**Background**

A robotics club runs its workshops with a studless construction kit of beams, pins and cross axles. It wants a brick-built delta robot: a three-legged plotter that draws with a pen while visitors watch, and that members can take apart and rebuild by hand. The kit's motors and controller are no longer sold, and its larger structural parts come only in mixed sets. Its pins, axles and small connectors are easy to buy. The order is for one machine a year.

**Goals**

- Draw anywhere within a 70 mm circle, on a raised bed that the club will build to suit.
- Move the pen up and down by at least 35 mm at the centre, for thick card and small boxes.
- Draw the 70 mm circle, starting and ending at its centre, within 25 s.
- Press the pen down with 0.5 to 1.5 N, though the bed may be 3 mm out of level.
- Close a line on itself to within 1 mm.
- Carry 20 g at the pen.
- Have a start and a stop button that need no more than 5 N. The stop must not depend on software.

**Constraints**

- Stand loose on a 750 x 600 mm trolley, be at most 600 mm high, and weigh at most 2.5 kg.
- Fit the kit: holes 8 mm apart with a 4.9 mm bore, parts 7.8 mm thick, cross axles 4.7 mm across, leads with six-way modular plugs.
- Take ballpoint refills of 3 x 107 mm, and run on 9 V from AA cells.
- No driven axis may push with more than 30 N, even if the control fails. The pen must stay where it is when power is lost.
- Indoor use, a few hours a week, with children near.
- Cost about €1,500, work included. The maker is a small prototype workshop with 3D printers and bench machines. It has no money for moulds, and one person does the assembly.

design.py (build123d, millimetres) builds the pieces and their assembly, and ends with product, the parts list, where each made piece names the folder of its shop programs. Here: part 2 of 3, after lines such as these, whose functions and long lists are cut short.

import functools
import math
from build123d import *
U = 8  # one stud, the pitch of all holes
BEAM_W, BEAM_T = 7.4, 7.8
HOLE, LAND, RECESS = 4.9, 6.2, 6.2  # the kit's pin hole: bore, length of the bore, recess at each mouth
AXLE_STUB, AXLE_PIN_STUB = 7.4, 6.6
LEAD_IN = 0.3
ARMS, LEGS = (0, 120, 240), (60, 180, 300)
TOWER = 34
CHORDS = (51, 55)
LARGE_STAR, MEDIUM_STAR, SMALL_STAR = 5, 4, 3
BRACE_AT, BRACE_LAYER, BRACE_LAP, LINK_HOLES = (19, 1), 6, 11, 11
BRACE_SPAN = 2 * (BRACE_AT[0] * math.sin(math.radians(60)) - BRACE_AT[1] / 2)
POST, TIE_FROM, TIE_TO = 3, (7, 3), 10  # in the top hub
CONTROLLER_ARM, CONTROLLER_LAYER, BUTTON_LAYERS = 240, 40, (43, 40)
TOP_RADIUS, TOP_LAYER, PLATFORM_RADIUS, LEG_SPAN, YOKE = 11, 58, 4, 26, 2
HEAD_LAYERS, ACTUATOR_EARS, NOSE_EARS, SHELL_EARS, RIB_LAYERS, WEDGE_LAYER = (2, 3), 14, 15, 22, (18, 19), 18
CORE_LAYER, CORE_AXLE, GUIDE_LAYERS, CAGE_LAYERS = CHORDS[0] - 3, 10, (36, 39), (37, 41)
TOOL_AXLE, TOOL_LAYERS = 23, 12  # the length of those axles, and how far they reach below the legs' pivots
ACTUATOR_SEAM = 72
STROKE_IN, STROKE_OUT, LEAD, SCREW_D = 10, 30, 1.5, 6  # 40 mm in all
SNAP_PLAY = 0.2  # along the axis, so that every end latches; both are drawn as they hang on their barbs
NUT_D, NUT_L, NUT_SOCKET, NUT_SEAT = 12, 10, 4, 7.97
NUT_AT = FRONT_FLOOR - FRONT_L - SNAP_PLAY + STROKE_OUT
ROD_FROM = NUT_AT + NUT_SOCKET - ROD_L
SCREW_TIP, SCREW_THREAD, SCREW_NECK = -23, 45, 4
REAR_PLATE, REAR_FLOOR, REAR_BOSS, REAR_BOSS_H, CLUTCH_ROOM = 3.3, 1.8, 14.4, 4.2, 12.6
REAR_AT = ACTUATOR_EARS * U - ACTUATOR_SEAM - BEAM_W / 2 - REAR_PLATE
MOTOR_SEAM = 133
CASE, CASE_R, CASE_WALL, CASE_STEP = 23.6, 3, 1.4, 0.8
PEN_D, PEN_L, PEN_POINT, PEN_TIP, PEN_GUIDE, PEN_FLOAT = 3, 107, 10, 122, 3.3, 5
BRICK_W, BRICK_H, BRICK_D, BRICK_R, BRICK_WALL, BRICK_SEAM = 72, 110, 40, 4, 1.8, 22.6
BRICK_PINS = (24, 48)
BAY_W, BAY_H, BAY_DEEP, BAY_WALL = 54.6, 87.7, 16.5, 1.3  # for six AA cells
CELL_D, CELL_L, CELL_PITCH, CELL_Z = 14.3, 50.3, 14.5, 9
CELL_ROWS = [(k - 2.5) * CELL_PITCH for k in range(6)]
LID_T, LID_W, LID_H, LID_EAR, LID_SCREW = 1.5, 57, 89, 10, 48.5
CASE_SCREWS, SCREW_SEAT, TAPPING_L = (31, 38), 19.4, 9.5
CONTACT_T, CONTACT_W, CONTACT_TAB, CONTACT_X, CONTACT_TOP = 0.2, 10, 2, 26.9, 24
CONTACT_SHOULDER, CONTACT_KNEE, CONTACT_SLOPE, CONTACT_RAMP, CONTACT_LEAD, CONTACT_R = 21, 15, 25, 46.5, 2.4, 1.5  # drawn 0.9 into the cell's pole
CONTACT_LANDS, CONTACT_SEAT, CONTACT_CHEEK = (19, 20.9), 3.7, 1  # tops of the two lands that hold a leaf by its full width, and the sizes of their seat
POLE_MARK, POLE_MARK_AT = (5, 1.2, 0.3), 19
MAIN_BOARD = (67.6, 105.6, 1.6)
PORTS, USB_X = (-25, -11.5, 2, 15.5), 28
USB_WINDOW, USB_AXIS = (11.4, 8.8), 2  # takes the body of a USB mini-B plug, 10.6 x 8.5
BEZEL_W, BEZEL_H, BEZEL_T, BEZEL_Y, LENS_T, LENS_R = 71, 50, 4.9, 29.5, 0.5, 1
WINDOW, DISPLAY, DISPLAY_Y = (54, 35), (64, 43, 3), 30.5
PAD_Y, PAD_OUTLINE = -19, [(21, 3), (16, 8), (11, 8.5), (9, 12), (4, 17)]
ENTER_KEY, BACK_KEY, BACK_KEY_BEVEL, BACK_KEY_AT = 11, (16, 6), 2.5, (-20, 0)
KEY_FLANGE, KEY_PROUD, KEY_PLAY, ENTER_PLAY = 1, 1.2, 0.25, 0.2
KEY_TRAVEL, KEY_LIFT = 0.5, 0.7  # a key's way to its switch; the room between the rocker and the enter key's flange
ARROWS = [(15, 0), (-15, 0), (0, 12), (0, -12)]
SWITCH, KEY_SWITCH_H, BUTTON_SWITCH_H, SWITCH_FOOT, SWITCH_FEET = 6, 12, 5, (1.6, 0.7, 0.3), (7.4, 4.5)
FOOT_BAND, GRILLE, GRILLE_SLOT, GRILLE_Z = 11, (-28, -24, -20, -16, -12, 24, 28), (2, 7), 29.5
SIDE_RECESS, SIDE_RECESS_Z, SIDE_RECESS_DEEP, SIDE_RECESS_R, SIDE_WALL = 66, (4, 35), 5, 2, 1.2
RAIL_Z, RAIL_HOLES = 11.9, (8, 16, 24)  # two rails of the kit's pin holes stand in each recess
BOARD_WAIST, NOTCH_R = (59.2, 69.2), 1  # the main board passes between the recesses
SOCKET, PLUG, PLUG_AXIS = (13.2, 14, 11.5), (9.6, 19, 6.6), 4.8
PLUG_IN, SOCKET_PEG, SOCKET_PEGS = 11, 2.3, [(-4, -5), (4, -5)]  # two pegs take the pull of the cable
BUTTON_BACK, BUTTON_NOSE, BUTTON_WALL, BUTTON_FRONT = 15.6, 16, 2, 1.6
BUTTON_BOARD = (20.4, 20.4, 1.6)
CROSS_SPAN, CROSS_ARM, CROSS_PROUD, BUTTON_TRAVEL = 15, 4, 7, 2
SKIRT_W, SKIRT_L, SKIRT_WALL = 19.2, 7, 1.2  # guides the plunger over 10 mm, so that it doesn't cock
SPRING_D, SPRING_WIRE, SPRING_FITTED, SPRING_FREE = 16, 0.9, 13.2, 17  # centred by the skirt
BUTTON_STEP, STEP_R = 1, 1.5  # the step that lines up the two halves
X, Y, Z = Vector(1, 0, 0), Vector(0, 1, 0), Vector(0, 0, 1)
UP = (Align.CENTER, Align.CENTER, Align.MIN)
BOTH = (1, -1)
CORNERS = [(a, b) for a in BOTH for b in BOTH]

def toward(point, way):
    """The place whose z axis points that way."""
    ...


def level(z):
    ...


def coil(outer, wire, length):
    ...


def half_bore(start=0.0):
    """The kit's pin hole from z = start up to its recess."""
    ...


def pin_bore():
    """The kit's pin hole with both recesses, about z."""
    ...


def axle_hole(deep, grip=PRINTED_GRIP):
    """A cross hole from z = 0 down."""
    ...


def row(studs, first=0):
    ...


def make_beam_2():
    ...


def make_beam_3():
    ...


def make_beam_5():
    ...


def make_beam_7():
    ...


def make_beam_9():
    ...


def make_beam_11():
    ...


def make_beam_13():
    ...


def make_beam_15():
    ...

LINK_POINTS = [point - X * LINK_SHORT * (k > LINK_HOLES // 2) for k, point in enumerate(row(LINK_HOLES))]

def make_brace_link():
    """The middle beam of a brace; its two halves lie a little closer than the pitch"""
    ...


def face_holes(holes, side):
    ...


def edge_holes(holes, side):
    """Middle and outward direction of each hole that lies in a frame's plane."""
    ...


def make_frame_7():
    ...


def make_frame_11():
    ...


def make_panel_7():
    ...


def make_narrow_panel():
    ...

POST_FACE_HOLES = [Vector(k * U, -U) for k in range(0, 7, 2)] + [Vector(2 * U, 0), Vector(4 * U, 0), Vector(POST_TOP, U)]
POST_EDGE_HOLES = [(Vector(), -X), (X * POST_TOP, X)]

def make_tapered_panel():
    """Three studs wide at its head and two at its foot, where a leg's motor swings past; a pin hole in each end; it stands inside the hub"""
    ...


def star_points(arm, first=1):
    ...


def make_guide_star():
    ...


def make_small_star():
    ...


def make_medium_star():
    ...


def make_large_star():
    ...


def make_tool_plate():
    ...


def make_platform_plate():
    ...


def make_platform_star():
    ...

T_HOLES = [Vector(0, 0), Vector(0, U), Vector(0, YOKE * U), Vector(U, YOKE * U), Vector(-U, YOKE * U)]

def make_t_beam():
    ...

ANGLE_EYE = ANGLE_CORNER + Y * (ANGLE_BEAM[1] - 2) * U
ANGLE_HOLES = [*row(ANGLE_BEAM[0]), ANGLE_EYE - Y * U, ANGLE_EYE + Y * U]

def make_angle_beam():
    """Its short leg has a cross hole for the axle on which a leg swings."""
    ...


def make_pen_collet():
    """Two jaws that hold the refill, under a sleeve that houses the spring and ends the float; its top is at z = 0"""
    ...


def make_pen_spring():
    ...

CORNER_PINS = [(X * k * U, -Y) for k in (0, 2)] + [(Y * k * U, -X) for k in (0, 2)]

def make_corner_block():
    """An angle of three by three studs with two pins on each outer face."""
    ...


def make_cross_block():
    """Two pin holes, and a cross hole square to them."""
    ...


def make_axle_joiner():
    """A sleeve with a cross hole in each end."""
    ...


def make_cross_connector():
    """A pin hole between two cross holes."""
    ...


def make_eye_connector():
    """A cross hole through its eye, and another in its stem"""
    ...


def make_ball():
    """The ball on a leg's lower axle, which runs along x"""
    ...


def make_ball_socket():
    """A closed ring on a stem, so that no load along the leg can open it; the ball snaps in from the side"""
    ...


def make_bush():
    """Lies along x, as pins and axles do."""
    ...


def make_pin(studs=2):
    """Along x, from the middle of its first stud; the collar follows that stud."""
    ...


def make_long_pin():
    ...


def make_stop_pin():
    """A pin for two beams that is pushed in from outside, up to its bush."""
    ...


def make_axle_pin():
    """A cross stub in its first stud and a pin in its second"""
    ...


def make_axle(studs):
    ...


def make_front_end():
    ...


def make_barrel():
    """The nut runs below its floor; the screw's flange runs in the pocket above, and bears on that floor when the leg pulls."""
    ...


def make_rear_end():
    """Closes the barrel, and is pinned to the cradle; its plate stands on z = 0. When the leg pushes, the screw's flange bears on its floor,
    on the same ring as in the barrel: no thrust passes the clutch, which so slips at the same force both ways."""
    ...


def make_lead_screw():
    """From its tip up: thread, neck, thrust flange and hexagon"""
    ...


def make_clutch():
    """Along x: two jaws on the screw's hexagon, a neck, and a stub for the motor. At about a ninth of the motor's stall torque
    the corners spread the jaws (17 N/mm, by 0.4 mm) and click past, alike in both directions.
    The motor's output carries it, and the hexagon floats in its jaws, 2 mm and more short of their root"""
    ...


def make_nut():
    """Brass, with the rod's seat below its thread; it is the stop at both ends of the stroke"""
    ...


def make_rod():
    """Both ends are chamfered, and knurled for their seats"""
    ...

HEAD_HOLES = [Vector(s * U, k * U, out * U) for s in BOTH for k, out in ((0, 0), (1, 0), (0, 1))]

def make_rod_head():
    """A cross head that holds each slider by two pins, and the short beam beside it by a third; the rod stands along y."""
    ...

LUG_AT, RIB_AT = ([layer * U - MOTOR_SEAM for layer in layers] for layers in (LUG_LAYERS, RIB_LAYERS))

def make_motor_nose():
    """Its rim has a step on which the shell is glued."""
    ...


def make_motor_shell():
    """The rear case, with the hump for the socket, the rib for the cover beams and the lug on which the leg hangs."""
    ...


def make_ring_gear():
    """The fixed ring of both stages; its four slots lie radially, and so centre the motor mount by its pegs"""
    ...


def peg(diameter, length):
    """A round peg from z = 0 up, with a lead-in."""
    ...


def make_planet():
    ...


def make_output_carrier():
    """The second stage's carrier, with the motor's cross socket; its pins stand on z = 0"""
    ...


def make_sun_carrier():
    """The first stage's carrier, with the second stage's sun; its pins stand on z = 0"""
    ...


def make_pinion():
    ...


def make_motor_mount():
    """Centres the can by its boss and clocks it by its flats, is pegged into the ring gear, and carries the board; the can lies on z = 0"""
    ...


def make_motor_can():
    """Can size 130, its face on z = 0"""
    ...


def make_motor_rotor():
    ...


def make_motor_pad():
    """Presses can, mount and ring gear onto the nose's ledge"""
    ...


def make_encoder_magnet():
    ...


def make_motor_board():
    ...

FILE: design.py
# ================================================================ sockets, plugs, switches and other bought parts
@functools.cache
def make_socket(pegs=True):
    """Stands on z = 0, its mouth at y = 0 and open toward +y; the top-entry kind has solder tabs in place of pegs."""
    top = PLUG_AXIS + PLUG[2] / 2 + 0.1
    with BuildPart() as socket:
        Box(*SOCKET, align=(Align.CENTER, Align.MAX, Align.MIN))
        with Locations((0, 0, PLUG_AXIS)):
            Box(PLUG[0] + 0.2, 2 * PLUG_IN, PLUG[2] + 0.2, mode=Mode.SUBTRACT)
        with BuildSketch(Plane.YZ):
            Polygon((0, top), (0, top + 1.5), (-1.2, top + 1.5), (-1.2, top + 2.2), (-PLUG_IN, top + 2.2), (-PLUG_IN, top), align=None)
        extrude(amount=2, both=True, mode=Mode.SUBTRACT)
        if pegs:
            with Locations([toward(Vector(*point), -Z) for point in SOCKET_PEGS]):
                add(peg(SOCKET_PEG - 0.05, 2.5))
    return socket.part


@functools.cache
def make_plug():
    top, nose = PLUG_AXIS + PLUG[2] / 2, 0.1 - PLUG_IN
    with BuildPart() as plug:
        with Locations((0, nose, PLUG_AXIS)):
            Box(*PLUG, align=(Align.CENTER, Align.MIN, Align.CENTER))
        with BuildSketch(Plane.YZ):
            Polygon((nose + 1, top), (nose + 3, top), (-3, top + 0.8), (6, top + 0.8), (6, top + 1.5), (-1.3, top + 1.5),
                    (-1.3, top + 2.1), (-2, top + 2.1), align=None)
        extrude(amount=1.8, both=True)
        with Locations(toward(Vector(0, 0, PLUG_AXIS), Y)):
            Cylinder(2.1, PLUG[1], align=UP, mode=Mode.SUBTRACT)
    return plug.part


@functools.cache
def make_switch(height):
    """A tactile switch of 6 x 6, on four feet that are soldered to the board's face"""
    with BuildPart() as switch:
        Box(SWITCH, SWITCH, 3.5, align=UP)
        Cylinder(1.7, height, align=UP)
        with GridLocations(*SWITCH_FEET, 2, 2):
            Box(*SWITCH_FOOT, align=UP)
    return switch.part


@functools.cache
def make_cell():
    """Size AA"""
    with BuildPart() as cell:
        Cylinder(CELL_D / 2, CELL_L - 1.2, align=UP)
        chamfer(cell.edges().filter_by(GeomType.CIRCLE), 0.4)
        Cylinder(2.55, CELL_L, align=UP)
    return cell.part


@functools.cache
def make_tapping_screw(length=TAPPING_L):
    """Pan head, 2.2 mm"""
    with BuildPart() as screw:
        with BuildSketch(Plane.XZ):
            Polygon((0, -length), (0.2, -length), (1.1, 1.76 - length), (1.1, 0), (2.1, 0), (2.1, 1.06), (1.4, 1.83), (0, 1.83), align=None)
        revolve(axis=Axis.Z)
        with Locations((0, 0, 1.83)):
            Box(2.2, 0.5, 2, mode=Mode.SUBTRACT)
            Box(0.5, 2.2, 2, mode=Mode.SUBTRACT)
    return screw.part


@functools.cache
def make_display():
    with BuildPart() as display:
        Box(*DISPLAY, align=UP)
    return display.part


@functools.cache
def make_pen():
    """A ballpoint refill, its tip at the origin."""
    with BuildPart() as pen:
        with BuildSketch(Plane.XZ):
            Polygon((0, 0), (0.4, 0), (1.1, PEN_POINT / 2), (1.1, PEN_POINT), (PEN_D / 2, PEN_POINT + 0.5), (PEN_D / 2, PEN_L), (0, PEN_L), align=None)
        revolve(axis=Axis.Z)
    return pen.part


# ================================================================ controller
FACE_INSIDE = BRICK_D - BRICK_WALL
BOARD_AT = BRICK_SEAM - MAIN_BOARD[2]
SWITCH_TOP = BRICK_SEAM + KEY_SWITCH_H
KEY_AT = FACE_INSIDE - KEY_FLANGE
CASE_SCREW_POINTS = [(a * CASE_SCREWS[0], b * CASE_SCREWS[1]) for a, b in CORNERS]
CONTACT_POINTS = [(s * (CONTACT_X - CONTACT_T / 2), y) for y in CELL_ROWS for s in BOTH]
PLUS_ENDS = [(-1) ** k for k in range(len(CELL_ROWS))]
MOUTHS = [Pos(x, s * BRICK_H / 2) * Rot(0, 0, 90 - 90 * s) for s in BOTH for x in PORTS]
KEY_POINTS = [(0, PAD_Y), *[(x, PAD_Y + y) for x, y in ARROWS], BACK_KEY_AT]
PORTS_MID, PORTS_W = (PORTS[0] + PORTS[-1]) / 2, PORTS[-1] - PORTS[0] + SOCKET[0] + 0.6


@functools.cache
def lid_outline(play=0.0):
    with BuildSketch() as outline:
        Rectangle(LID_W + play, LID_H + play)
        RectangleRounded(LID_EAR + play, 2 * LID_SCREW + U + play, 2)
    return outline.sketch


@functools.cache
def side_recesses(wall=0.0):
    """The recesses in both sides of the case, or the room that they take with their walls."""
    with BuildPart() as recesses:
        with BuildSketch(Plane.YZ.offset(BRICK_W / 2)):
            with Locations((0, sum(SIDE_RECESS_Z) / 2)):
                RectangleRounded(SIDE_RECESS + 2 * wall, SIDE_RECESS_Z[1] - SIDE_RECESS_Z[0] + 2 * wall, SIDE_RECESS_R + wall)
        extrude(amount=-SIDE_RECESS_DEEP - wall)
        mirror(about=Plane.YZ)
    return recesses.part


@functools.cache
def side_rails():
    """Two rails of three pin holes in each recess, flush with the side of the case."""
    with BuildPart() as rails:
        with BuildSketch(Plane.YZ.offset(BRICK_W / 2)):
            with Locations([(s * RAIL_HOLES[1], RAIL_Z) for s in BOTH]):
                SlotCenterToCenter(RAIL_HOLES[2] - RAIL_HOLES[0], U)
        extrude(amount=(BAY_W - BRICK_W) / 2)
        mirror(about=Plane.YZ)
    return rails.part


@functools.cache
def usb_window():
    with BuildPart() as window:
        with Locations((USB_X, BRICK_H / 2, BRICK_SEAM + USB_AXIS)):
            Box(USB_WINDOW[0], 2 * BRICK_R, USB_WINDOW[1])
    return window.part


CONTACT_PLACES = [Pos(x, y) * Rot(0, 0, 180 * (x < 0)) for x, y in CONTACT_POINTS]
CONTACT_PLAY = 0.02


@functools.cache
def contact_seat():
    """Two lands on the bay's floor, behind a leaf and higher up before it: they place it and take its moment, so that tab and solder carry none"""
    floor, face = BAY_DEEP + BAY_WALL, -CONTACT_T / 2 - CONTACT_PLAY
    with BuildPart() as seat:
        with BuildSketch(Plane.XZ):
            Polygon((face - 2, floor), (face - 2 + CONTACT_SEAT, floor), (face - 2 + CONTACT_SEAT, CONTACT_LANDS[0]), (face, CONTACT_LANDS[0]),
                    (face, CONTACT_LANDS[1]), (face - 2, CONTACT_LANDS[1]), align=None)
        extrude(amount=CONTACT_W / 2 + CONTACT_CHEEK, both=True)
    return seat.part


@functools.cache
def contact_slot():
    """The way of a leaf from the bay up between its lands"""
    floor, back = BAY_DEEP + BAY_WALL, CONTACT_T / 2
    with BuildPart() as slot:
        with BuildSketch(Plane.XZ):
            Polygon((back - 1.2, BAY_DEEP), (back + 0.4, BAY_DEEP), (back + 0.4, floor), (back, floor + 0.8), (back, CONTACT_LANDS[0]),
                    (-back - CONTACT_PLAY, CONTACT_LANDS[0]), (back - 1.2, CONTACT_LANDS[0] - 0.5), align=None)
        extrude(amount=CONTACT_W / 2 + 0.1, both=True)
    return slot.part


@functools.cache
def back_room():
    """The inside of the back, round the cell bay and the bosses"""
    with BuildPart() as room:
        with BuildSketch(level(BRICK_SEAM)):
            RectangleRounded(BRICK_W - 2 * BRICK_WALL, BRICK_H - 2 * BRICK_WALL, BRICK_R - BRICK_WALL)
        extrude(amount=LID_T + BAY_WALL - BRICK_SEAM)
        with BuildSketch():
            Rectangle(BAY_W + 2 * BAY_WALL, BAY_H + 2 * BAY_WALL)
        extrude(amount=BAY_DEEP + BAY_WALL, mode=Mode.SUBTRACT)
        with BuildSketch():
            with Locations([(x + math.copysign(1, x), y) for x, y in CASE_SCREW_POINTS]):
                Rectangle(9.6, 7.6)
        extrude(amount=BOARD_AT, mode=Mode.SUBTRACT)
        with BuildSketch():
            with GridLocations(2 * BRICK_PINS[0], 2 * BRICK_PINS[1], 2, 2):
                Circle(4)
        extrude(amount=BEAM_T / 2 + LAND / 2, mode=Mode.SUBTRACT)
        with BuildSketch():
            with GridLocations(0, 2 * LID_SCREW - 2, 1, 2):
                RectangleRounded(4.8, 6.8, 2)
        extrude(amount=TAPPING_L + 2, mode=Mode.SUBTRACT)
        with Locations(CONTACT_PLACES):
            add(contact_seat(), mode=Mode.SUBTRACT)
        add(side_recesses(SIDE_WALL), mode=Mode.SUBTRACT)
    return room.part


@functools.cache
def make_controller_back():
    with BuildPart() as back:
        with BuildSketch(level(BRICK_SEAM)):
            RectangleRounded(BRICK_W, BRICK_H, BRICK_R)
        extrude(amount=-BRICK_SEAM)
        chamfer(back.edges().group_by(Axis.Z)[0], 1.2)
        add(side_recesses(), mode=Mode.SUBTRACT)
        add(back_room(), mode=Mode.SUBTRACT)
        add(usb_window(), mode=Mode.SUBTRACT)
        add(side_rails())
        with Locations([toward(Vector(a * (BRICK_W - BEAM_T) / 2, b * y, RAIL_Z), X) for a, b in CORNERS for y in RAIL_HOLES]):
            add(pin_bore(), mode=Mode.SUBTRACT)
        with Locations([toward(Vector(0, s * y, RAIL_Z), X) for s in BOTH for y in RAIL_HOLES]):  # room for the pins' lips, open to the bay
            Cylinder(RECESS / 2, BRICK_W - BEAM_T - LAND, mode=Mode.SUBTRACT)
        extrude(lid_outline(0.4), amount=LID_T, mode=Mode.SUBTRACT)
        with BuildSketch():
            Rectangle(BAY_W, BAY_H)
        extrude(amount=BAY_DEEP, mode=Mode.SUBTRACT)
        with BuildSketch():
            with Locations(CASE_SCREW_POINTS):
                Circle(2.5)
        extrude(amount=SCREW_SEAT, mode=Mode.SUBTRACT)
        with Locations(CASE_SCREW_POINTS):
            Cylinder(1.2, BOARD_AT, align=UP, mode=Mode.SUBTRACT)
        with BuildSketch():
            with GridLocations(0, 2 * LID_SCREW, 1, 2):
                Circle(0.9)
        extrude(amount=TAPPING_L + 0.8, mode=Mode.SUBTRACT)
        with Locations((0, 0, BEAM_T / 2)), GridLocations(2 * BRICK_PINS[0], 2 * BRICK_PINS[1], 2, 2):
            add(half_bore(-LAND / 2), rotation=(180, 0, 0), mode=Mode.SUBTRACT)
        with Locations(CONTACT_PLACES):
            add(contact_slot(), mode=Mode.SUBTRACT)
        with BuildSketch(level(BAY_DEEP)):  # plus and minus, which show the way of each cell
            with Locations([(s * POLE_MARK_AT, y) for y in CELL_ROWS for s in BOTH]):
                Rectangle(*POLE_MARK[:2])
            with Locations([(s * POLE_MARK_AT, y) for s, y in zip(PLUS_ENDS, CELL_ROWS)]):
                Rectangle(*POLE_MARK[:2], rotation=90)
        extrude(amount=POLE_MARK[2], mode=Mode.SUBTRACT)
    return back.part


@functools.cache
def make_battery_lid():
    with BuildPart() as lid:
        extrude(lid_outline(), amount=LID_T)
        with GridLocations(0, 2 * LID_SCREW, 1, 2):
            Cylinder(1.2, LID_T, align=UP, mode=Mode.SUBTRACT)
    return lid.part


@functools.cache
def pad_outline(more=0.0):
    right = [(x, -y) for x, y in PAD_OUTLINE[::-1]] + PAD_OUTLINE
    with BuildSketch() as outline:
        Polygon(*right, *[(-x, -y) for x, y in right], align=None)
        if more:
            offset(amount=more, kind=Kind.INTERSECTION)
    return outline.sketch


@functools.cache
def back_key_outline(more=0.0):
    with BuildSketch() as outline:
        Rectangle(*BACK_KEY)
        chamfer(outline.vertices().group_by(Axis.Y)[0], BACK_KEY_BEVEL)
        if more:
            offset(amount=more, kind=Kind.INTERSECTION)
    return outline.sketch


@functools.cache
def front_room():
    """The inside of the front with its four bosses, and the notches for the sockets."""
    with BuildPart() as room:
        with BuildSketch(level(BRICK_SEAM)):
            RectangleRounded(BRICK_W - 2 * BRICK_WALL, BRICK_H - 2 * BRICK_WALL, BRICK_R - BRICK_WALL)
        extrude(amount=FACE_INSIDE - BRICK_SEAM)
        with BuildSketch(level(FACE_INSIDE)):
            with Locations([(x + math.copysign(2, x), y) for x, y in CASE_SCREW_POINTS]):
                RectangleRounded(8.6, 4.6, 2)
        extrude(amount=BRICK_SEAM - FACE_INSIDE, mode=Mode.SUBTRACT)
        with Locations([(x, y, BRICK_SEAM) for x, y in CASE_SCREW_POINTS]):
            Cylinder(0.85, U, align=UP)
        with BuildSketch(level(BRICK_SEAM)):
            with Locations([(PORTS_MID, s * BRICK_H / 2) for s in BOTH]):
                Rectangle(PORTS_W, 3 * BRICK_WALL)
        extrude(amount=SOCKET[2] + 0.2)
        add(usb_window())
        add(side_recesses(SIDE_WALL), mode=Mode.SUBTRACT)
    return room.part


BEZEL_PEGS = [(s * (DISPLAY[0] / 2 - 4), BEZEL_Y - BEZEL_H / 2 + 2) for s in BOTH]


@functools.cache
def make_controller_front():
    with BuildPart() as front:
        with BuildSketch(level(BRICK_SEAM)):
            RectangleRounded(BRICK_W, BRICK_H, BRICK_R)
        extrude(amount=BRICK_D - BRICK_SEAM)
        chamfer(front.edges().group_by(Axis.Z)[-1], 0.3)
        add(side_recesses(), mode=Mode.SUBTRACT)
        add(front_room(), mode=Mode.SUBTRACT)
        with BuildSketch(Plane.YZ.offset(BRICK_W / 2)):  # the sounder's grille
            with Locations([(y, GRILLE_Z) for y in GRILLE]):
                SlotOverall(GRILLE_SLOT[1], GRILLE_SLOT[0], rotation=90)
        extrude(amount=-SIDE_RECESS_DEEP - SIDE_WALL, mode=Mode.SUBTRACT)
        with BuildSketch(level(FACE_INSIDE)):
            with Locations((0, PAD_Y)):
                add(pad_outline(KEY_PLAY))
            with Locations(BACK_KEY_AT):
                add(back_key_outline(KEY_PLAY))
            with Locations((0, DISPLAY_Y - 10)):  # the way of the display's flat cable
                Rectangle(14, 3)
            with Locations(BEZEL_PEGS):
                Circle(1.1)
        extrude(amount=BRICK_WALL, mode=Mode.SUBTRACT)
        with Locations((0, FOOT_BAND - BRICK_H / 2, BRICK_D)):
            Box(BRICK_W, 1, 0.8, mode=Mode.SUBTRACT)
    return front.part


@functools.cache
def bezel_room():
    with BuildPart() as room:
        with BuildSketch():
            with Locations((0, DISPLAY_Y - BEZEL_Y)):
                Rectangle(DISPLAY[0] + 0.5, DISPLAY[1] + 0.5)
        extrude(amount=DISPLAY[2] + LENS_T + 0.1)
    return room.part


@functools.cache
def make_lens():
    """The clear window over the display."""
    with BuildPart() as lens:
        with BuildSketch():
            RectangleRounded(*DISPLAY[:2], LENS_R)
        extrude(amount=LENS_T)
    return lens.part


@functools.cache
def make_bezel():
    with BuildPart() as bezel:
        with BuildSketch():
            RectangleRounded(BEZEL_W, BEZEL_H, BRICK_R - 0.5)
        extrude(amount=BEZEL_T, taper=2)
        chamfer(bezel.edges().group_by(Axis.Z)[-1], 1.2)
        add(bezel_room(), mode=Mode.SUBTRACT)
        with BuildSketch(level(BEZEL_T)):
            with Locations((0, DISPLAY_Y - BEZEL_Y + 1)):
                RectangleRounded(WINDOW[0] + 1, WINDOW[1] + 1, 1.5)
        extrude(amount=DISPLAY[2] - BEZEL_T, taper=15, mode=Mode.SUBTRACT)
        with Locations((0, 0, BEZEL_T)):  # the seam from the window down toward the keys
            Box(1, BEZEL_H, 0.8, align=(Align.CENTER, Align.MAX, Align.CENTER), mode=Mode.SUBTRACT)
        with Locations([toward(Vector(x, y - BEZEL_Y), -Z) for x, y in BEZEL_PEGS]):
            add(peg(2, BRICK_WALL))
    return bezel.part


KEY_H = BRICK_D + KEY_PROUD - KEY_AT - KEY_FLANGE
KEY_NUB = KEY_AT - SWITCH_TOP - KEY_TRAVEL


@functools.cache
def enter_guide():
    """The rocker's square bore, in which the enter key runs."""
    with BuildPart() as guide:
        with BuildSketch():
            RectangleRounded(ENTER_KEY + 2 * ENTER_PLAY, ENTER_KEY + 2 * ENTER_PLAY, 1)
        extrude(amount=KEY_FLANGE + KEY_H)
    return guide.part


@functools.cache
def make_arrow_key():
    """One rocker for the four arrows; its flange stands on z = 0."""
    with BuildPart() as key:
        extrude(pad_outline(1.2), amount=KEY_FLANGE)
        with BuildSketch(level(KEY_FLANGE)):
            add(pad_outline())
        extrude(amount=KEY_H)
        add(enter_guide(), mode=Mode.SUBTRACT)
        with Locations((0, 0, KEY_FLANGE + KEY_H)), PolarLocations(0, 2, 45, 180):
            Box(4 * U, 1, 0.8, mode=Mode.SUBTRACT)
        with Locations([(x, y, -KEY_NUB) for x, y in ARROWS]):
            Cylinder(1.4, KEY_NUB, align=UP)
    return key.part


@functools.cache
def make_enter_key():
    """Its flange lies under the rocker, on z = 0."""
    with BuildPart() as key:
        Box(ENTER_KEY + 2, ENTER_KEY + 2, KEY_NUB - KEY_LIFT, align=UP)
        with BuildSketch(level(KEY_NUB - KEY_LIFT)):
            RectangleRounded(ENTER_KEY, ENTER_KEY, 1)
        extrude(amount=KEY_LIFT + KEY_FLANGE + KEY_H + KEY_TRAVEL)
        with BuildSketch():
            Rectangle(ENTER_KEY - 3, ENTER_KEY - 3)
            Circle(1.4, mode=Mode.SUBTRACT)
        extrude(amount=KEY_NUB + KEY_H, mode=Mode.SUBTRACT)
    return key.part


@functools.cache
def make_back_key():
    with BuildPart() as key:
        Box(BACK_KEY[0] + 2.4, BACK_KEY[1] + 2.4, KEY_FLANGE, align=UP)
        with BuildSketch(level(KEY_FLANGE)):
            add(back_key_outline())
        extrude(amount=KEY_H)
        with Locations((0, 0, -KEY_NUB)):
            Cylinder(1.4, KEY_NUB, align=UP)
    return key.part


CONTACT_ARM = (CONTACT_KNEE - CELL_Z) / math.cos(math.radians(CONTACT_SLOPE))


@functools.cache
def make_cell_contact():
    """A leaf that presses on a cell's pole, with a tab for the board; it leans toward -x. The tip of its ramp meets the bay's wall
    before a knock has moved a cell off the other leaf"""
    slope, ramp = math.radians(CONTACT_SLOPE), math.radians(CONTACT_RAMP)
    crest = Vector(-CONTACT_ARM * math.sin(slope), CELL_Z)
    with BuildPart() as contact:
        with BuildSketch(Plane.XZ):
            with BuildLine():
                FilletPolyline((0, CONTACT_TOP), (0, CONTACT_KNEE), crest, crest + Vector(math.sin(ramp), -math.cos(ramp)) * CONTACT_LEAD,
                               radius=CONTACT_R + CONTACT_T / 2)
            trace(line_width=CONTACT_T)
        extrude(amount=CONTACT_W / 2, both=True)
        with Locations([(0, s * (CONTACT_TAB + CONTACT_W) / 2, CONTACT_SHOULDER) for s in BOTH]):
            Box(2, CONTACT_W, CONTACT_TOP, align=UP, mode=Mode.SUBTRACT)
    return contact.part


@functools.cache
def make_main_board():
    with BuildPart() as board:
        with BuildSketch():
            RectangleRounded(*MAIN_BOARD[:2], 2)
            with GridLocations(BOARD_WAIST[0] + 2 * U, 0, 2, 1):
                RectangleRounded(2 * U, BOARD_WAIST[1], NOTCH_R, mode=Mode.SUBTRACT)
            with Locations(CASE_SCREW_POINTS):
                Circle(1.2, mode=Mode.SUBTRACT)
            with Locations(CONTACT_POINTS):
                Circle(1.05, mode=Mode.SUBTRACT)
            with Locations(MOUTHS), Locations(SOCKET_PEGS):
                Circle(SOCKET_PEG / 2, mode=Mode.SUBTRACT)
        extrude(amount=MAIN_BOARD[2])
    return board.part


# ================================================================ push button
@functools.cache
def cross_tip(more=0.0):
    with BuildSketch() as tip:
        SlotOverall(CROSS_SPAN + more, CROSS_ARM + more)
        SlotOverall(CROSS_SPAN + more, CROSS_ARM + more, rotation=90)
        Circle((U + more) / 2)
    return tip.sketch


@functools.cache
def button_shell_room():
    with BuildPart() as room:
        with BuildSketch():
            Rectangle(BUTTON_BOARD[0] + 0.2, BUTTON_BOARD[1] + 0.2)
        extrude(amount=-BUTTON_BOARD[2])
        with BuildSketch():
            RectangleRounded(CASE - 2 * BUTTON_WALL, CASE - 2 * BUTTON_WALL, 1)
        extrude(amount=BUTTON_FRONT - BUTTON_BACK)
    return room.part


@functools.cache
def make_button_shell():
    """The white back of a push button, with a lug of three pin holes."""
    with BuildPart() as shell:
        with BuildSketch():
            RectangleRounded(CASE, CASE, CASE_R)
        extrude(amount=-BUTTON_BACK)
        fillet(shell.edges().group_by(Axis.Z)[0], 1.5)
        with BuildSketch():
            RectangleRounded(CASE, CASE, CASE_R)
            RectangleRounded(CASE - 2 * BUTTON_STEP, CASE - 2 * BUTTON_STEP, STEP_R, mode=Mode.SUBTRACT)
        extrude(amount=BUTTON_STEP)
        with BuildSketch():
            with Locations((-2 * U, 0)):
                SlotCenterToCenter(2 * U, BEAM_W, rotation=90)
                Rectangle(U - 2, 2 * U, align=(Align.MIN, Align.CENTER))
        extrude(amount=-BEAM_T)
        with Locations([(-2 * U, k * U, -BEAM_T / 2) for k in (-1, 0, 1)]):
            add(pin_bore(), mode=Mode.SUBTRACT)
        add(button_shell_room(), mode=Mode.SUBTRACT)
        Box(SOCKET[0] + 0.3, SOCKET[2] + 0.3, 2 * BUTTON_BACK, mode=Mode.SUBTRACT)
    return shell.part


@functools.cache
def button_nose_room():
    with BuildPart() as room:
        with BuildSketch():
            RectangleRounded(CASE - 2 * BUTTON_WALL, CASE - 2 * BUTTON_WALL, 1)
        extrude(amount=BUTTON_NOSE - BUTTON_FRONT)
    return room.part


@functools.cache
def make_button_nose():
    with BuildPart() as nose:
        with BuildSketch(level(BUTTON_STEP)):
            RectangleRounded(CASE, CASE, CASE_R)
        extrude(amount=BUTTON_NOSE - BUTTON_STEP)
        fillet(nose.edges().group_by(Axis.Z)[-1], 1.5)
        with BuildSketch():
            RectangleRounded(CASE - 2 * BUTTON_STEP - 0.2, CASE - 2 * BUTTON_STEP - 0.2, STEP_R)
        extrude(amount=BUTTON_STEP)
        add(button_nose_room(), mode=Mode.SUBTRACT)
        extrude(cross_tip(0.4), amount=BUTTON_NOSE, mode=Mode.SUBTRACT)
        with BuildSketch(level(BUTTON_NOSE)):  # a groove along each side
            with GridLocations(CASE, 0, 2, 1):
                Rectangle(1.2, 1.4)
        extrude(amount=3 - BUTTON_NOSE, mode=Mode.SUBTRACT)
    return nose.part


@functools.cache
def plunger_room():
    """The inside of the skirt, round the post that meets the switch."""
    with BuildPart() as room:
        with BuildSketch(level(-SKIRT_L)):
            RectangleRounded(SKIRT_W - 2 * SKIRT_WALL, SKIRT_W - 2 * SKIRT_WALL, 1)
        extrude(amount=SKIRT_L)
        with BuildSketch():
            Circle(1.8)
        extrude(amount=BUTTON_SWITCH_H + BUTTON_TRAVEL - SPRING_FITTED, mode=Mode.SUBTRACT)
    return room.part


@functools.cache
def make_plunger():
    """The red cross of a push button; its flange stands on z = 0, above the skirt."""
    flange = BUTTON_NOSE - BUTTON_FRONT - SPRING_FITTED
    tip = BUTTON_NOSE + CROSS_PROUD - SPRING_FITTED
    with BuildPart() as plunger:
        with BuildSketch(level(-SKIRT_L)):
            RectangleRounded(SKIRT_W, SKIRT_W, 1.5)
        extrude(amount=SKIRT_L + flange)
        chamfer(plunger.edges().group_by(Axis.Z)[-1], LEAD_IN)
        add(plunger_room(), mode=Mode.SUBTRACT)
        extrude(cross_tip(), amount=tip)
        with Locations((0, 0, tip)):
            add(axle_hole(AXLE_STUB), mode=Mode.SUBTRACT)
    return plunger.part


@functools.cache
def make_button_spring():
    return coil(SPRING_D, SPRING_WIRE, SPRING_FITTED)


@functools.cache
def make_button_board():
    with BuildPart() as board:
        Box(*BUTTON_BOARD, align=UP)
    return board.part


# ================================================================ the list of pieces
BLACK, DARK, LIGHT, WHITE = "#17181b plastic", "#4b5058 plastic", "#a9adb4 plastic", "#eeeef0 plastic"
BLUE, RED, ORANGE, NATURAL = "#2140a8 plastic", "#b81c30 plastic", "#e8741c plastic", "#e8e4d8 plastic"
ACETAL, RESIN = "acetal (POM)", "resin"


def made(make, finish, material="PA12", holes=(), crosses=(), pins=(), shafts=(), **more):
    """A made piece, with the middles of its pin holes and cross holes, and of its own pins and cross shafts."""
    entry = {"folder": make.__name__.removeprefix("make_"), "material": material, "finish": finish, **more}
    return {"make": make, "entry": entry, "snap": (pins, holes), "press": (shafts, crosses)}


def bought(make, name, **more):
    return {"make": make, "entry": {"bought": name, **more}, "snap": ((), ()), "press": ((), ())}


def stock(make, name, finish, grams, material="ABS", holes=(), crosses=(), pins=(), shafts=()):
    """A stock part of the building kit."""
    return bought(make, f"construction kit {name}", finish=finish, material=material, grams=grams) | {"snap": (pins, holes), "press": (shafts, crosses)}


def axle(studs, name):
    return stock(functools.partial(make_axle, studs), name, LIGHT, round(0.15 * studs, 2), ACETAL, shafts=row(studs))


def frame_holes(holes, side=2):
    return face_holes(holes, side) + [point for point, _ in edge_holes(holes, side)]


def ear_holes(z, sides=BOTH):
    return [Vector(a * U, b * U, z) for a in sides for b in BOTH]


BEAMS = {2: make_beam_2, 3: make_beam_3, 5: make_beam_5, 7: make_beam_7, 9: make_beam_9, 11: make_beam_11, 13: make_beam_13, 15: make_beam_15}
BEAM_COLOURS = {"Black": (BLACK, (3, 5, 7, 9, 11, 13, 15)), "Dark": (DARK, (3, 5, 7, 13, 15)), "Light": (LIGHT, (2, 3, 5, 9, 11, 13)), "Red": (RED, (3,))}
PLATE_HOLES = star_points(1)
DC_MOTOR = "small brushed DC motor 130, 9 V, 5100 rpm, 0.8 A stalled"
THREAD = {"d": SCREW_D, "pitch": LEAD}

KIT = {
    **{f"{colour} beam {n}": made(BEAMS[n], finish, holes=row(n)) for colour, (finish, sizes) in BEAM_COLOURS.items() for n in sizes},
    "Brace link": made(make_brace_link, BLACK, holes=LINK_POINTS),
    "Black T beam": made(make_t_beam, BLACK, holes=T_HOLES),
    "Light T beam": made(make_t_beam, LIGHT, holes=T_HOLES),
    "Angle beam": made(make_angle_beam, DARK, holes=ANGLE_HOLES, crosses=[ANGLE_EYE]),
    "Light frame 7": made(make_frame_7, LIGHT, holes=frame_holes(7)),
    "Dark frame 7": made(make_frame_7, DARK, holes=frame_holes(7)),
    "Light frame 11": made(make_frame_11, LIGHT, holes=frame_holes(11)),
    "Dark frame 11": made(make_frame_11, DARK, holes=frame_holes(11)),

    "Dark panel 7": made(make_panel_7, DARK, holes=frame_holes(7)),
    "Narrow panel": made(make_narrow_panel, DARK, holes=frame_holes(5, 1)),
    "Tapered panel": made(make_tapered_panel, DARK, holes=POST_FACE_HOLES + [point for point, _ in POST_EDGE_HOLES]),
    "Guide star": made(make_guide_star, DARK, crosses=row(1)),
    "White small star": made(make_small_star, WHITE, holes=star_points(SMALL_STAR), crosses=row(1)),
    "White large star": made(make_large_star, WHITE, holes=star_points(LARGE_STAR), crosses=row(1)),
    "Dark small star": made(make_small_star, DARK, holes=star_points(SMALL_STAR), crosses=row(1)),
    "Dark medium star": made(make_medium_star, DARK, holes=star_points(MEDIUM_STAR), crosses=row(1)),
    "Dark large star": made(make_large_star, DARK, holes=star_points(LARGE_STAR), crosses=row(1)),
    "Platform plate": made(make_platform_plate, LIGHT, holes=star_points(2, 2), crosses=PLATE_HOLES),
    "Platform star": made(make_platform_star, LIGHT, holes=star_points(PLATFORM_RADIUS, 2), crosses=PLATE_HOLES),
    "Black tool plate": made(make_tool_plate, BLACK, crosses=PLATE_HOLES),
    "White tool plate": made(make_tool_plate, WHITE, crosses=PLATE_HOLES),
    "Pen collet": made(make_pen_collet, DARK),
    "Pen spring": made(make_pen_spring, "stainless steel", "stainless steel 304"),
    "Corner block": stock(make_corner_block, "angle connector 3 x 3 with four pins", LIGHT, 2, pins=[point + way * U for point, way in CORNER_PINS]),
    "Cross block": stock(make_cross_block, "cross block, three studs", DARK, 0.7, holes=row(YOKE), crosses=[X * YOKE * U]),
    "Cross connector": stock(make_cross_connector, "straight axle connector with pin hole", DARK, 0.7, crosses=[X * U, -X * U]),
    "Axle joiner": stock(make_axle_joiner, "axle joiner, three studs", DARK, 0.65, crosses=[X * U, -X * U]),
    "Eye connector": stock(make_eye_connector, "axle connector with cross eye", DARK, 0.5, crosses=row(2)),
    "Ball": stock(make_ball, "ball 10.2 with cross hole", DARK, 0.45, crosses=row(1)),
    "Ball socket": stock(make_ball_socket, "ball socket with axle stem", LIGHT, 0.55, ACETAL, crosses=[-X * U]),
    "Light bush": stock(make_bush, "bush", LIGHT, 0.14, crosses=row(1)),
    "Dark bush": stock(make_bush, "bush", DARK, 0.14, crosses=row(1)),
    "White bush": stock(make_bush, "bush", WHITE, 0.14, crosses=row(1)),
    "Red bush": stock(make_bush, "bush", RED, 0.14, crosses=row(1)),
    "Pin": stock(make_pin, "friction pin, two studs", BLACK, 0.16, ACETAL, pins=row(2)),
    "Long pin": stock(make_long_pin, "friction pin, three studs", BLUE, 0.25, ACETAL, pins=row(3)),
    "Black long pin": stock(make_long_pin, "friction pin, three studs", BLACK, 0.25, ACETAL, pins=row(3)),
    "Black stop pin": stock(make_stop_pin, "friction pin with stop bush", BLACK, 0.33, ACETAL, pins=row(3, 1)),
    "Blue stop pin": stock(make_stop_pin, "friction pin with stop bush", BLUE, 0.33, ACETAL, pins=row(3, 1)),
    "Axle pin": stock(make_axle_pin, "friction pin with axle stub", BLUE, 0.22, ACETAL, pins=row(2, 1), shafts=row(1)),
    **{f"Axle {n}": axle(n, f"cross axle, {n} studs") for n in (3, 5, 9, CORE_AXLE)},
    "Tool axle": axle(TOOL_AXLE, f"cross axle, 32 studs, cut to {TOOL_AXLE}"),
    "Front end": made(make_front_end, DARK),
    "Barrel": made(make_barrel, LIGHT),
    "Rear end": made(make_rear_end, LIGHT, holes=ear_holes(REAR_PLATE + BEAM_W / 2)),
    "Lead screw": made(make_lead_screw, "blackened steel", "free-cutting steel 11SMnPb30",
                       threads=[{"male": True, **THREAD, "from": [0, 0, 0], "to": [0, 0, SCREW_THREAD]}]),
    "Clutch": made(make_clutch, ORANGE),
    "Nut": made(make_nut, "brass", "brass C360", threads=[{"male": False, **THREAD, "from": [0, 0, NUT_L], "to": [0, 0, NUT_SOCKET + 1]}]),
    "Rod": made(make_rod, "stainless steel", "stainless steel 304"),
    "Rod head": made(make_rod_head, DARK, crosses=HEAD_HOLES),
    "Motor nose": made(make_motor_nose, WHITE, holes=ear_holes(NOSE_EARS * U - MOTOR_SEAM)),
    "Motor shell": made(make_motor_shell, WHITE, holes=ear_holes(LUG_AT[0], (1,)) + [Z * z for z in LUG_AT] + [Vector(2 * U, 0, z) for z in RIB_AT]),
    "Ring gear": made(make_ring_gear, NATURAL, RESIN),
    "Planet": made(make_planet, NATURAL, RESIN),
    "Output carrier": made(make_output_carrier, RED, RESIN),
    "Sun carrier": made(make_sun_carrier, NATURAL, RESIN),
    "Pinion": made(make_pinion, "brass", "brass C360"),
    "Motor mount": made(make_motor_mount, NATURAL),
    "Motor board": made(make_motor_board, "green", "FR4"),
    "Motor can": bought(make_motor_can, DC_MOTOR, finish="zinc steel", material="steel", grams=12),
    "Motor rotor": bought(make_motor_rotor, DC_MOTOR, finish="copper", material="steel", grams=6),
    "Motor pad": bought(make_motor_pad, "self-adhesive rubber pad 8 x 3, 40 Shore A", finish="black rubber", material="rubber", grams=0.2),
    "Encoder magnet": bought(make_encoder_magnet, "twelve-pole encoder ring magnet 16 x 2 x 4", finish="black", material="bonded ferrite", grams=2.8),
    "Controller back": made(make_controller_back, WHITE, holes=[Vector(a * BRICK_PINS[0], b * BRICK_PINS[1], BEAM_T / 2) for a, b in CORNERS]),
    "Controller front": made(make_controller_front, WHITE),
    "Battery lid": made(make_battery_lid, LIGHT),
    "Bezel": made(make_bezel, LIGHT),
    "Lens": made(make_lens, "clear", "PC"),
    "Arrow key": made(make_arrow_key, LIGHT),
    "Enter key": made(make_enter_key, DARK),
    "Back key": made(make_back_key, LIGHT),
    "Cell contact": bought(make_cell_contact, "leaf contact for AA cells, board mounting, 3 A", finish="nickel", material="spring steel", grams=0.2, flexible=True),
    "Main board": made(make_main_board, "green", "FR4"),
    "Display": bought(make_display, "graphic LCD module 178 x 128, 3.3 V, with 90 mm of flat cable", finish="#3d403c plastic", material="glass", grams=16),
    "Cell": bought(make_cell, "CELL AA", grams=23),
    "Case screw": bought(make_tapping_screw, "TAPPING 2.2x9.5"),
    "Lid screw": bought(make_tapping_screw, "TAPPING 2.2x9.5"),
    "Key switch": bought(functools.partial(make_switch, KEY_SWITCH_H), "surface-mount tactile switch 6 x 6 x 12, 1.6 N", finish=BLACK, material="PA6", grams=0.4),
    "Button switch": bought(functools.partial(make_switch, BUTTON_SWITCH_H), "surface-mount tactile switch 6 x 6 x 5, 1.6 N", finish=BLACK, material="PA6", grams=0.3),
    "Socket": bought(make_socket, "modular board socket 6P6C with two pegs, 1.5 A", finish=DARK, material="PBT-GF30", grams=2),
    "Button socket": bought(functools.partial(make_socket, False), "top-entry modular board socket 6P6C with solder tabs, 1.5 A", finish=DARK, material="PBT-GF30", grams=2),
    "Plug": bought(make_plug, "latching modular plug 6P6C, 1.5 A", finish="clear", material="PC", grams=1.4),
    "Button shell": made(make_button_shell, WHITE, holes=[Vector(-2 * U, k * U, -BEAM_T / 2) for k in BOTH]),
    "Button nose": made(make_button_nose, LIGHT),
    "Plunger": made(make_plunger, RED),
    "Button spring": made(make_button_spring, "stainless steel", "stainless steel 304"),
    "Button board": made(make_button_board, "green", "FR4"),
    "Pen": bought(make_pen, "ballpoint refill 3 x 107, red", finish="#a8505c plastic", material="PP", grams=1),
}


# ================================================================ building it, step by step
placed = {piece: [] for piece in KIT}
bodies = {"frame": []}
joins, order, joints, loops, couples, stops, drives, springs, cables = [], [], [], [], [], [], [], [], []


def numbers(vector):
    return [round(v, 4) for v in vector]


def at(x, y, z, along=X, holes=None):
    """A place on the grid, in studs: the way an element runs, and the way of its holes."""
    return Location(Plane(Vector(x, y, z) * U, x_dir=along, z_dir=holes or (Y if abs(along.Z) > 0.5 else Z)))


def copies(piece):
    shape = KIT[piece]["make"]()
    return [shape.moved(place) for place in placed[piece]]


class Group:
    """What is built aside: it places copies in its own coordinates, and notes the order in which they come."""

    def __init__(self, name, place, body="frame"):
        self.name, self.place, self.body, self.steps = name, place, body, []

    def point(self, *xyz):
        return numbers((self.place * Pos(*xyz)).position)

    def way(self, vector):
        return numbers((self.place * Pos(vector)).position - self.place.position)

    def add(self, piece, place, body=None):
        placed[piece].append(self.place * place)
        name = f"{piece}-{len(placed[piece])}"
        bodies.setdefault(body or self.body, []).append(name)
        return name

    def step(self, names, way, travel=3 * U):
        if not self.steps:
            self.steps.append({"put": names})
        elif isinstance(way, list):
            self.steps.append({"put": names, "path": [self.way(move) for move in way]})
        else:
            self.steps.append({"put": names, "from": self.way(way), "travel": travel})

    def put(self, way, piece, *places, body=None, travel=3 * U):
        names = [self.add(piece, place, body) for place in places]
        self.step(list(names), way, travel)
        return names

    def fit(self, way, group, travel=3 * U):
        order.append({"group": group.name, "steps": group.steps})
        self.step([f"@{group.name}"], way, travel)

    def joint(self, name, kind, on, moves, point, axis, **more):
        joints.append({"name": name, "type": kind, "on": on, "moves": moves, "at": self.point(*point), "axis": self.way(axis), **more})


def base_arm(name, place):
    """Frames and a bay of stacked beams between black chords, from the hub into the tower."""
    arm = Group(name, place)
    rails = (1, 5)

    def lengthwise(x, y, layers):
        return [at(x, y, k, X, Y) for k in layers]

    def through(*spots):
        return [at(x, -1, k, Y) for x, layers in spots for k in layers]

    arm.put(None, "Light frame 11", at(12, -1, 3, X, Y))
    arm.put(Y, "Black long pin", *through((12, rails), (22, rails)))
    arm.put(Y, "Light frame 11", at(4, 0, 3, X, Y))
    arm.put(Y, "Black beam 11", *lengthwise(20, 0, rails))
    arm.put(-Y, "Black long pin", *through(*[(x, rails) for x in (4, 25, 27, 28, 30)]))
    arm.put(-Y, "Black beam 5", *[at(x, -1, 1, Z, Y) for x in (4, 27)])
    arm.put(Y, "Black long pin", *through((27, (2, 3, 4))))
    arm.put(Y, "Black beam 9", *lengthwise(21, 0, (2, 4)))
    arm.put(-Y, "Black long pin", *through((21, (2, 4))))
    arm.put(-Y, "Black beam 3", at(21, -1, 2, Z, Y))
    arm.put(Y, "Black long pin", *through((21, (3,))))
    arm.put(Y, "Black beam 3", *lengthwise(21, 0, (3,)))
    arm.put(Y, "Light beam 3", *lengthwise(25, 0, (3,)))
    arm.put(Y, "Black beam 3", at(21, 1, 2, Z, Y))
    arm.put(Y, "Black beam 5", *[at(x, 1, 1, Z, Y) for x in (4, 27)])
    arm.put(Y, "Light frame 11", at(12, 1, 3, X, Y))
    for s in BOTH:
        arm.put(Y * s, "Light beam 3", *lengthwise(24, s, rails))
        arm.put(Y * s, "Light beam 2", *lengthwise(28, s, rails))
        arm.put(Y * s, "Light frame 7", at(TOWER - 4, s, 3, X, Y))
    arm.put(-Z, "Pin", *[at(x, s, 1, -Z) for x in (13, 17, 19, 31) for s in BOTH])
    arm.put(-Z, "Black beam 15", *[at(x, s, 0) for x in (3, 18) for s in BOTH])
    arm.put(Z, "Pin", *[at(x, s, 5, Z) for x in (13, 15, 21, 31) for s in BOTH], *[at(x, 0, 5, Z) for x in (7, 13)])
    arm.put(Z, "Long pin", *[at(x, s, 5, Z) for x in (17, BRACE_AT[0]) for s in BOTH])  # the braces go onto the outer two
    arm.put(Z, "Black beam 13", *[at(x, s, 6) for x in (3, 20) for s in BOTH])
    arm.put(Z, "Dark beam 13", at(LARGE_STAR + 1, 0, 6))
    return arm


def top_arm(name, place):
    """Four black chords on two dark frames."""
    arm = Group(name, place)
    middle = sum(CHORDS) / 2
    arm.put(None, "Dark frame 7", at(19, 0, middle, X, Y))
    arm.put(-Y, "Long pin", *[at(x, -1, k, Y) for x in (19, 21, 23, 25) for k in CHORDS])
    arm.put(-Y, "Black beam 15", *[at(x, -1, k, X, Y) for x in (8, 23) for k in CHORDS])
    arm.put(Y, "Long pin", *[at(x, -1, k, Y) for x in (9, 11) for k in CHORDS])
    arm.put(Y, "Dark frame 11", at(1, 0, middle, X, Y))
    arm.put(Y, "Black beam 15", *[at(x, 1, k, X, Y) for x in (8, 23) for k in CHORDS])
    return arm


def sector(angle):
    """A base arm, its tower of eight columns round a core of frames, and its top arm."""
    place = Rot(0, 0, angle) * Pos(0, 0, BEAM_T / 2)
    tower = Group(f"sector {angle}", place * Pos(TOWER * U, 0, 0))
    tower.fit(None, base_arm(f"base arm {angle}", place))

    def across(side, layers, first=2):
        return [at(2 * s, first * side, k, Y * side) for s in BOTH for k in layers]

    def radial(side, layers, first=2):
        return [at(first * side, 2 * s, k, X * side) for s in BOTH for k in layers]

    for s in BOTH:  # the foot panels, and the lowest frames on their columns
        tower.put(Y * s, "Pin", *across(s, [1], 1))
        tower.put(Y * s, "Long pin", *across(s, [5], 1))
        tower.put(Y * s, "Dark panel 7", at(0, 2 * s, 1, Z, Y * s))
        tower.put(Y * s, "Pin", *across(s, [7]))
        for way, bar, piece, start, layer in ((Z, 7, "Black beam 5", -2, 8), (-Z, 1, "Red beam 3", -1, 0)):
            tower.put(way, "Pin", *[at(x, 2 * s, bar, way) for x in BOTH])
            tower.put(way, piece, at(start, 2 * s, layer))
        side = Group(f"tower side {angle} {s}", tower.place)
        side.put(None, "Light frame 11", at(0, 2 * s, 11, Z, Y))
        side.put(Y * s, "Long pin", *across(s, [11, 15]))
        side.put(Y * s, "Black beam 15", *[at(2 * x, 3 * s, 1, Z, Y) for x in BOTH])
        tower.fit(Y * s, side)
    for s in BOTH:  # the columns of the outer and the inner face
        tower.put(X * s, "Long pin", *radial(s, [2, 6, 12, 14, 18, 20]))
        tower.put(X * s, "Dark beam 15", *[at(3 * s, 2 * y, 1, Z, X) for y in BOTH])
        face = Group(f"tower face {angle} {s}", tower.place)
        face.put(None, "Light frame 7", at(2 * s, 0, 29, Z, X))
        face.put(X * s, "Long pin", *radial(s, [29, 31, 33, 35]))
        face.put(X * s, "Dark beam 15", *[at(3 * s, 2 * y, 17, Z, X) for y in BOTH])
        face.put(X * s, "Black beam 15", *[at(3 * s, 2 * y, 32, Z, X) for y in BOTH])
        face.put(-X * s, "Long pin", *radial(s, [44]))
        face.put(-X * s, "Pin" if (angle, s) == (CONTROLLER_ARM, 1) else "Long pin", *radial(s, [46]))
        if s > 0:
            face.put(-X, "Light frame 11", *[at(0, 2 * y, 43, Z, Y) for y in BOTH])
        tower.fit(X * s, face, 8 * U)
    for s in BOTH:  # the side columns, the feet and the head frames
        tower.put(Y * s, "Long pin", *across(s, [17, 21, 30, 34, 43, 47]))
        tower.put(Y * s, "Black beam 15", *[at(2 * x, 3 * s, k, Z, Y) for x in BOTH for k in (16, 33)])
        tower.put(Y * s, "Corner block", *[at(2 * x, 4 * s, k, Y * s, X * s * up) for x in BOTH for k, up in ((1, 1), (8, -1))])
        tower.put(-Z, "Black beam 7", *[at(2 * x, 4 * s, 0, Y * s) for x in BOTH])
        tower.put(X * s, "Light frame 7", at(3 * s, 0, CHORDS[0] - 1, Z, X))
        tower.put(X * s, "Black stop pin", *[at(4 * s, 2 * y, k, -X * s) for y in BOTH for k in (50, 52)])
    tower.fit(-X, top_arm(f"top arm {angle}", place), 9 * U)
    for s in BOTH:
        tower.put(Y * s, "Blue stop pin", *[at(3 * x, 3 * s, k, -Y * s) for x in BOTH for k in CHORDS])
    return tower


def brace(angle):
    """Three lapped beams from one base arm to the next."""
    link = Group(f"brace {angle}", Rot(0, 0, angle) * Pos(0, 0, BEAM_T / 2) * at(*BRACE_AT, BRACE_LAYER, X.rotate(Axis.Z, 150)))
    link.put(None, "Brace link", at(BRACE_LAP, 0, -1))
    link.put(Z, "Pin", *[at(BRACE_LAP, 0, -1) * Pos(LINK_POINTS[k]) * at(0, 0, 0, Z) for k in (0, 3, -4, -1)])
    link.put(Z, "Black beam 15", at(0, 0, 0), at(BRACE_SPAN, 0, 0, -X))
    return link


def round_the_axis(angles, *places):
    return [Rot(0, 0, angle) * place for angle in angles for place in places]


def base_hub(place):
    """A stack of four white stars, whose long arms go between the rails of the base arms."""
    hub = Group("base hub", place)
    hub.put(None, "White large star", at(0, 0, 2))
    hub.put(Z, "Long pin", *round_the_axis(ARMS, at(1, 0, 2, Z)))
    hub.put(Z, "White small star", at(0, 0, 3))
    hub.put(Z, "White large star", at(0, 0, 4))
    hub.put(Z, "Pin", *round_the_axis(ARMS, at(SMALL_STAR, 0, 4, Z)))
    hub.put(Z, "White small star", at(0, 0, 5))
    hub.put(Z, "Axle 5", at(0, 0, 3, Z), travel=5 * U)
    for layer in (6, 7):
        hub.put(Z, "White bush", at(0, 0, layer, Z))
    return hub


def bracket(angle):
    """The open fork in which a leg swings: two angle beams on a post, joined at their tips."""
    fork = Group(f"bracket {angle}", Rot(0, 0, angle) * Pos(0, 0, BEAM_T / 2))
    deck, tip = CHORDS[1] + 1, TOP_LAYER + 1
    fork.put(None, "Tapered panel", at(POST, 0, CHORDS[0] - 1, Z, Y))
    fork.put(-Y, "Long pin", *[at(POST + x, -1, deck, Y) for x in BOTH])
    for s in BOTH:
        fork.put(Y * s, "Dark beam 5", at(POST - 1, s, deck, X, Y))
        fork.put(Y * s, "Pin", at(POST, s, deck, Y * s))
        fork.put(Y * s, "Long pin" if s > 0 else "Pin", *[at(TIE_FROM[0] - x, s, deck, Y * s) for x in (1, 2)])
    fork.put(Y, "Angle beam", at(POST, 2, deck, X, -Y))
    fork.put(-Y, "Axle pin", at(TOP_RADIUS, 1, tip, Y))
    fork.put(-Y, "Cross connector", at(TOP_RADIUS, 0, tip, Y, X))
    fork.put(-Y, "Axle pin", at(TOP_RADIUS, -1, tip, -Y))
    fork.put(-Y, "Angle beam", at(POST, -2, deck, X, -Y))
    fork.put(Y, "Cross block", at(TIE_FROM[0] - YOKE, TIE_FROM[1], deck, X, Y))
    fork.put(Z, "Axle pin", at(*TIE_FROM, deck, Z))
    return fork


def frame(robot):
    """The three sectors, tied by the white hub and the braces below, and by four stars on an axle and the legs' brackets above."""
    low, top = CHORDS
    robot.fit(None, base_hub(robot.place))
    for angle in ARMS:
        robot.fit(X.rotate(Axis.Z, angle), sector(angle), 5 * U)
    for way, layer in ((Z, 6), (-Z, 0)):
        robot.put(way, "Black stop pin", *round_the_axis(ARMS, at(LARGE_STAR, 0, layer, -way)))
    for angle in ARMS:
        robot.fit(Z, brace(angle))
    for way, layer, star in ((-Z, low, "Dark medium star"), (Z, top, "Dark large star")):
        robot.put(way, "Pin", *round_the_axis(ARMS, *[at(x, 0, layer, way) for x in (2, MEDIUM_STAR, MEDIUM_STAR + 2)]))
        robot.put(way, star, at(0, 0, layer + way.Z))
    robot.put(Z, "Axle 9", at(0, 0, low - 2, Z), travel=10 * U)
    robot.put(-Z, "Dark small star", at(0, 0, low - 2, -X))
    robot.put(Z, "Pin", *round_the_axis(LEGS, at(POST, 0, low - 2, Z)))
    robot.put(Z, "Long pin", *round_the_axis(ARMS, at(TIE_TO, 0, top, Z)))
    robot.put(Z, "Dark beam 7", *round_the_axis(ARMS, at(LARGE_STAR + 1, 0, top + 1)))
    for angle in LEGS:
        robot.fit(Z, bracket(angle), 9 * U)
    robot.put(Z, "Pin", *round_the_axis(LEGS, at(POST, 0, top + 1, Z)))
    robot.put(Z, "Dark small star", at(0, 0, top + 2, -X))
    start, end = Vector(*TIE_FROM), Vector(TIE_TO, 0).rotate(Axis.Z, 60)
    along = (end - start).normalized()
    robot.put(Z, "Dark beam 7", *round_the_axis(LEGS, at(*((start + end) / 2 - along * 3 + Z * (top + 2)), along)))
    robot.put(-Z, "Narrow panel", *round_the_axis(ARMS, at(MEDIUM_STAR + 2, 0, low - 1, -Z, Y)))  # the fixed upper part of the dark core


def actuator(n, place):
    """Housing, screw, nut and rod of leg n, with its slide."""
    unit = Group(f"actuator {n}", place * Pos(0, 0, ACTUATOR_SEAM), f"leg {n}")
    [barrel] = unit.put(None, "Barrel", Pos())
    [screw] = unit.put(Z, "Lead screw", Pos(0, 0, SCREW_TIP), body=f"screw {n}", travel=7 * U)
    [rear] = unit.put(Z, "Rear end", Pos(0, 0, REAR_AT))
    [nut] = unit.put(-Z, "Nut", Pos(0, 0, NUT_AT), body=f"rod {n}", travel=4 * U)
    [rod] = unit.put(-Z, "Rod", Pos(0, 0, ROD_FROM), body=f"rod {n}")
    [front] = unit.put(-Z, "Front end", Pos(0, 0, -SNAP_PLAY), travel=7 * U)
    [head] = unit.put(-Z, "Rod head", Pos(0, 0, -ACTUATOR_SEAM) * at(0, 0, HEAD_LAYERS[0], Y, X), body=f"rod {n}")
    joins.extend([[rear, barrel, "snap"], [front, barrel, "snap"], [rod, nut, "press"], [rod, head, "press"]])
    unit.joint(f"leg {n}", "slide", f"leg {n}", f"rod {n}", (0, 0, 0), -Z, range=[-STROKE_IN, STROKE_OUT])
    unit.joint(f"screw {n}", "hinge", f"leg {n}", f"screw {n}", (0, 0, 0), Z)
    stops.extend({"joint": f"leg {n}", "at": way, "between": [nut, end]} for way, end in ((STROKE_OUT, front), (-STROKE_IN, barrel)))
    couples.append({"follows": f"screw {n}", "drive": f"leg {n}", "ratio": 360 / LEAD, "between": [screw, nut]})
    return unit
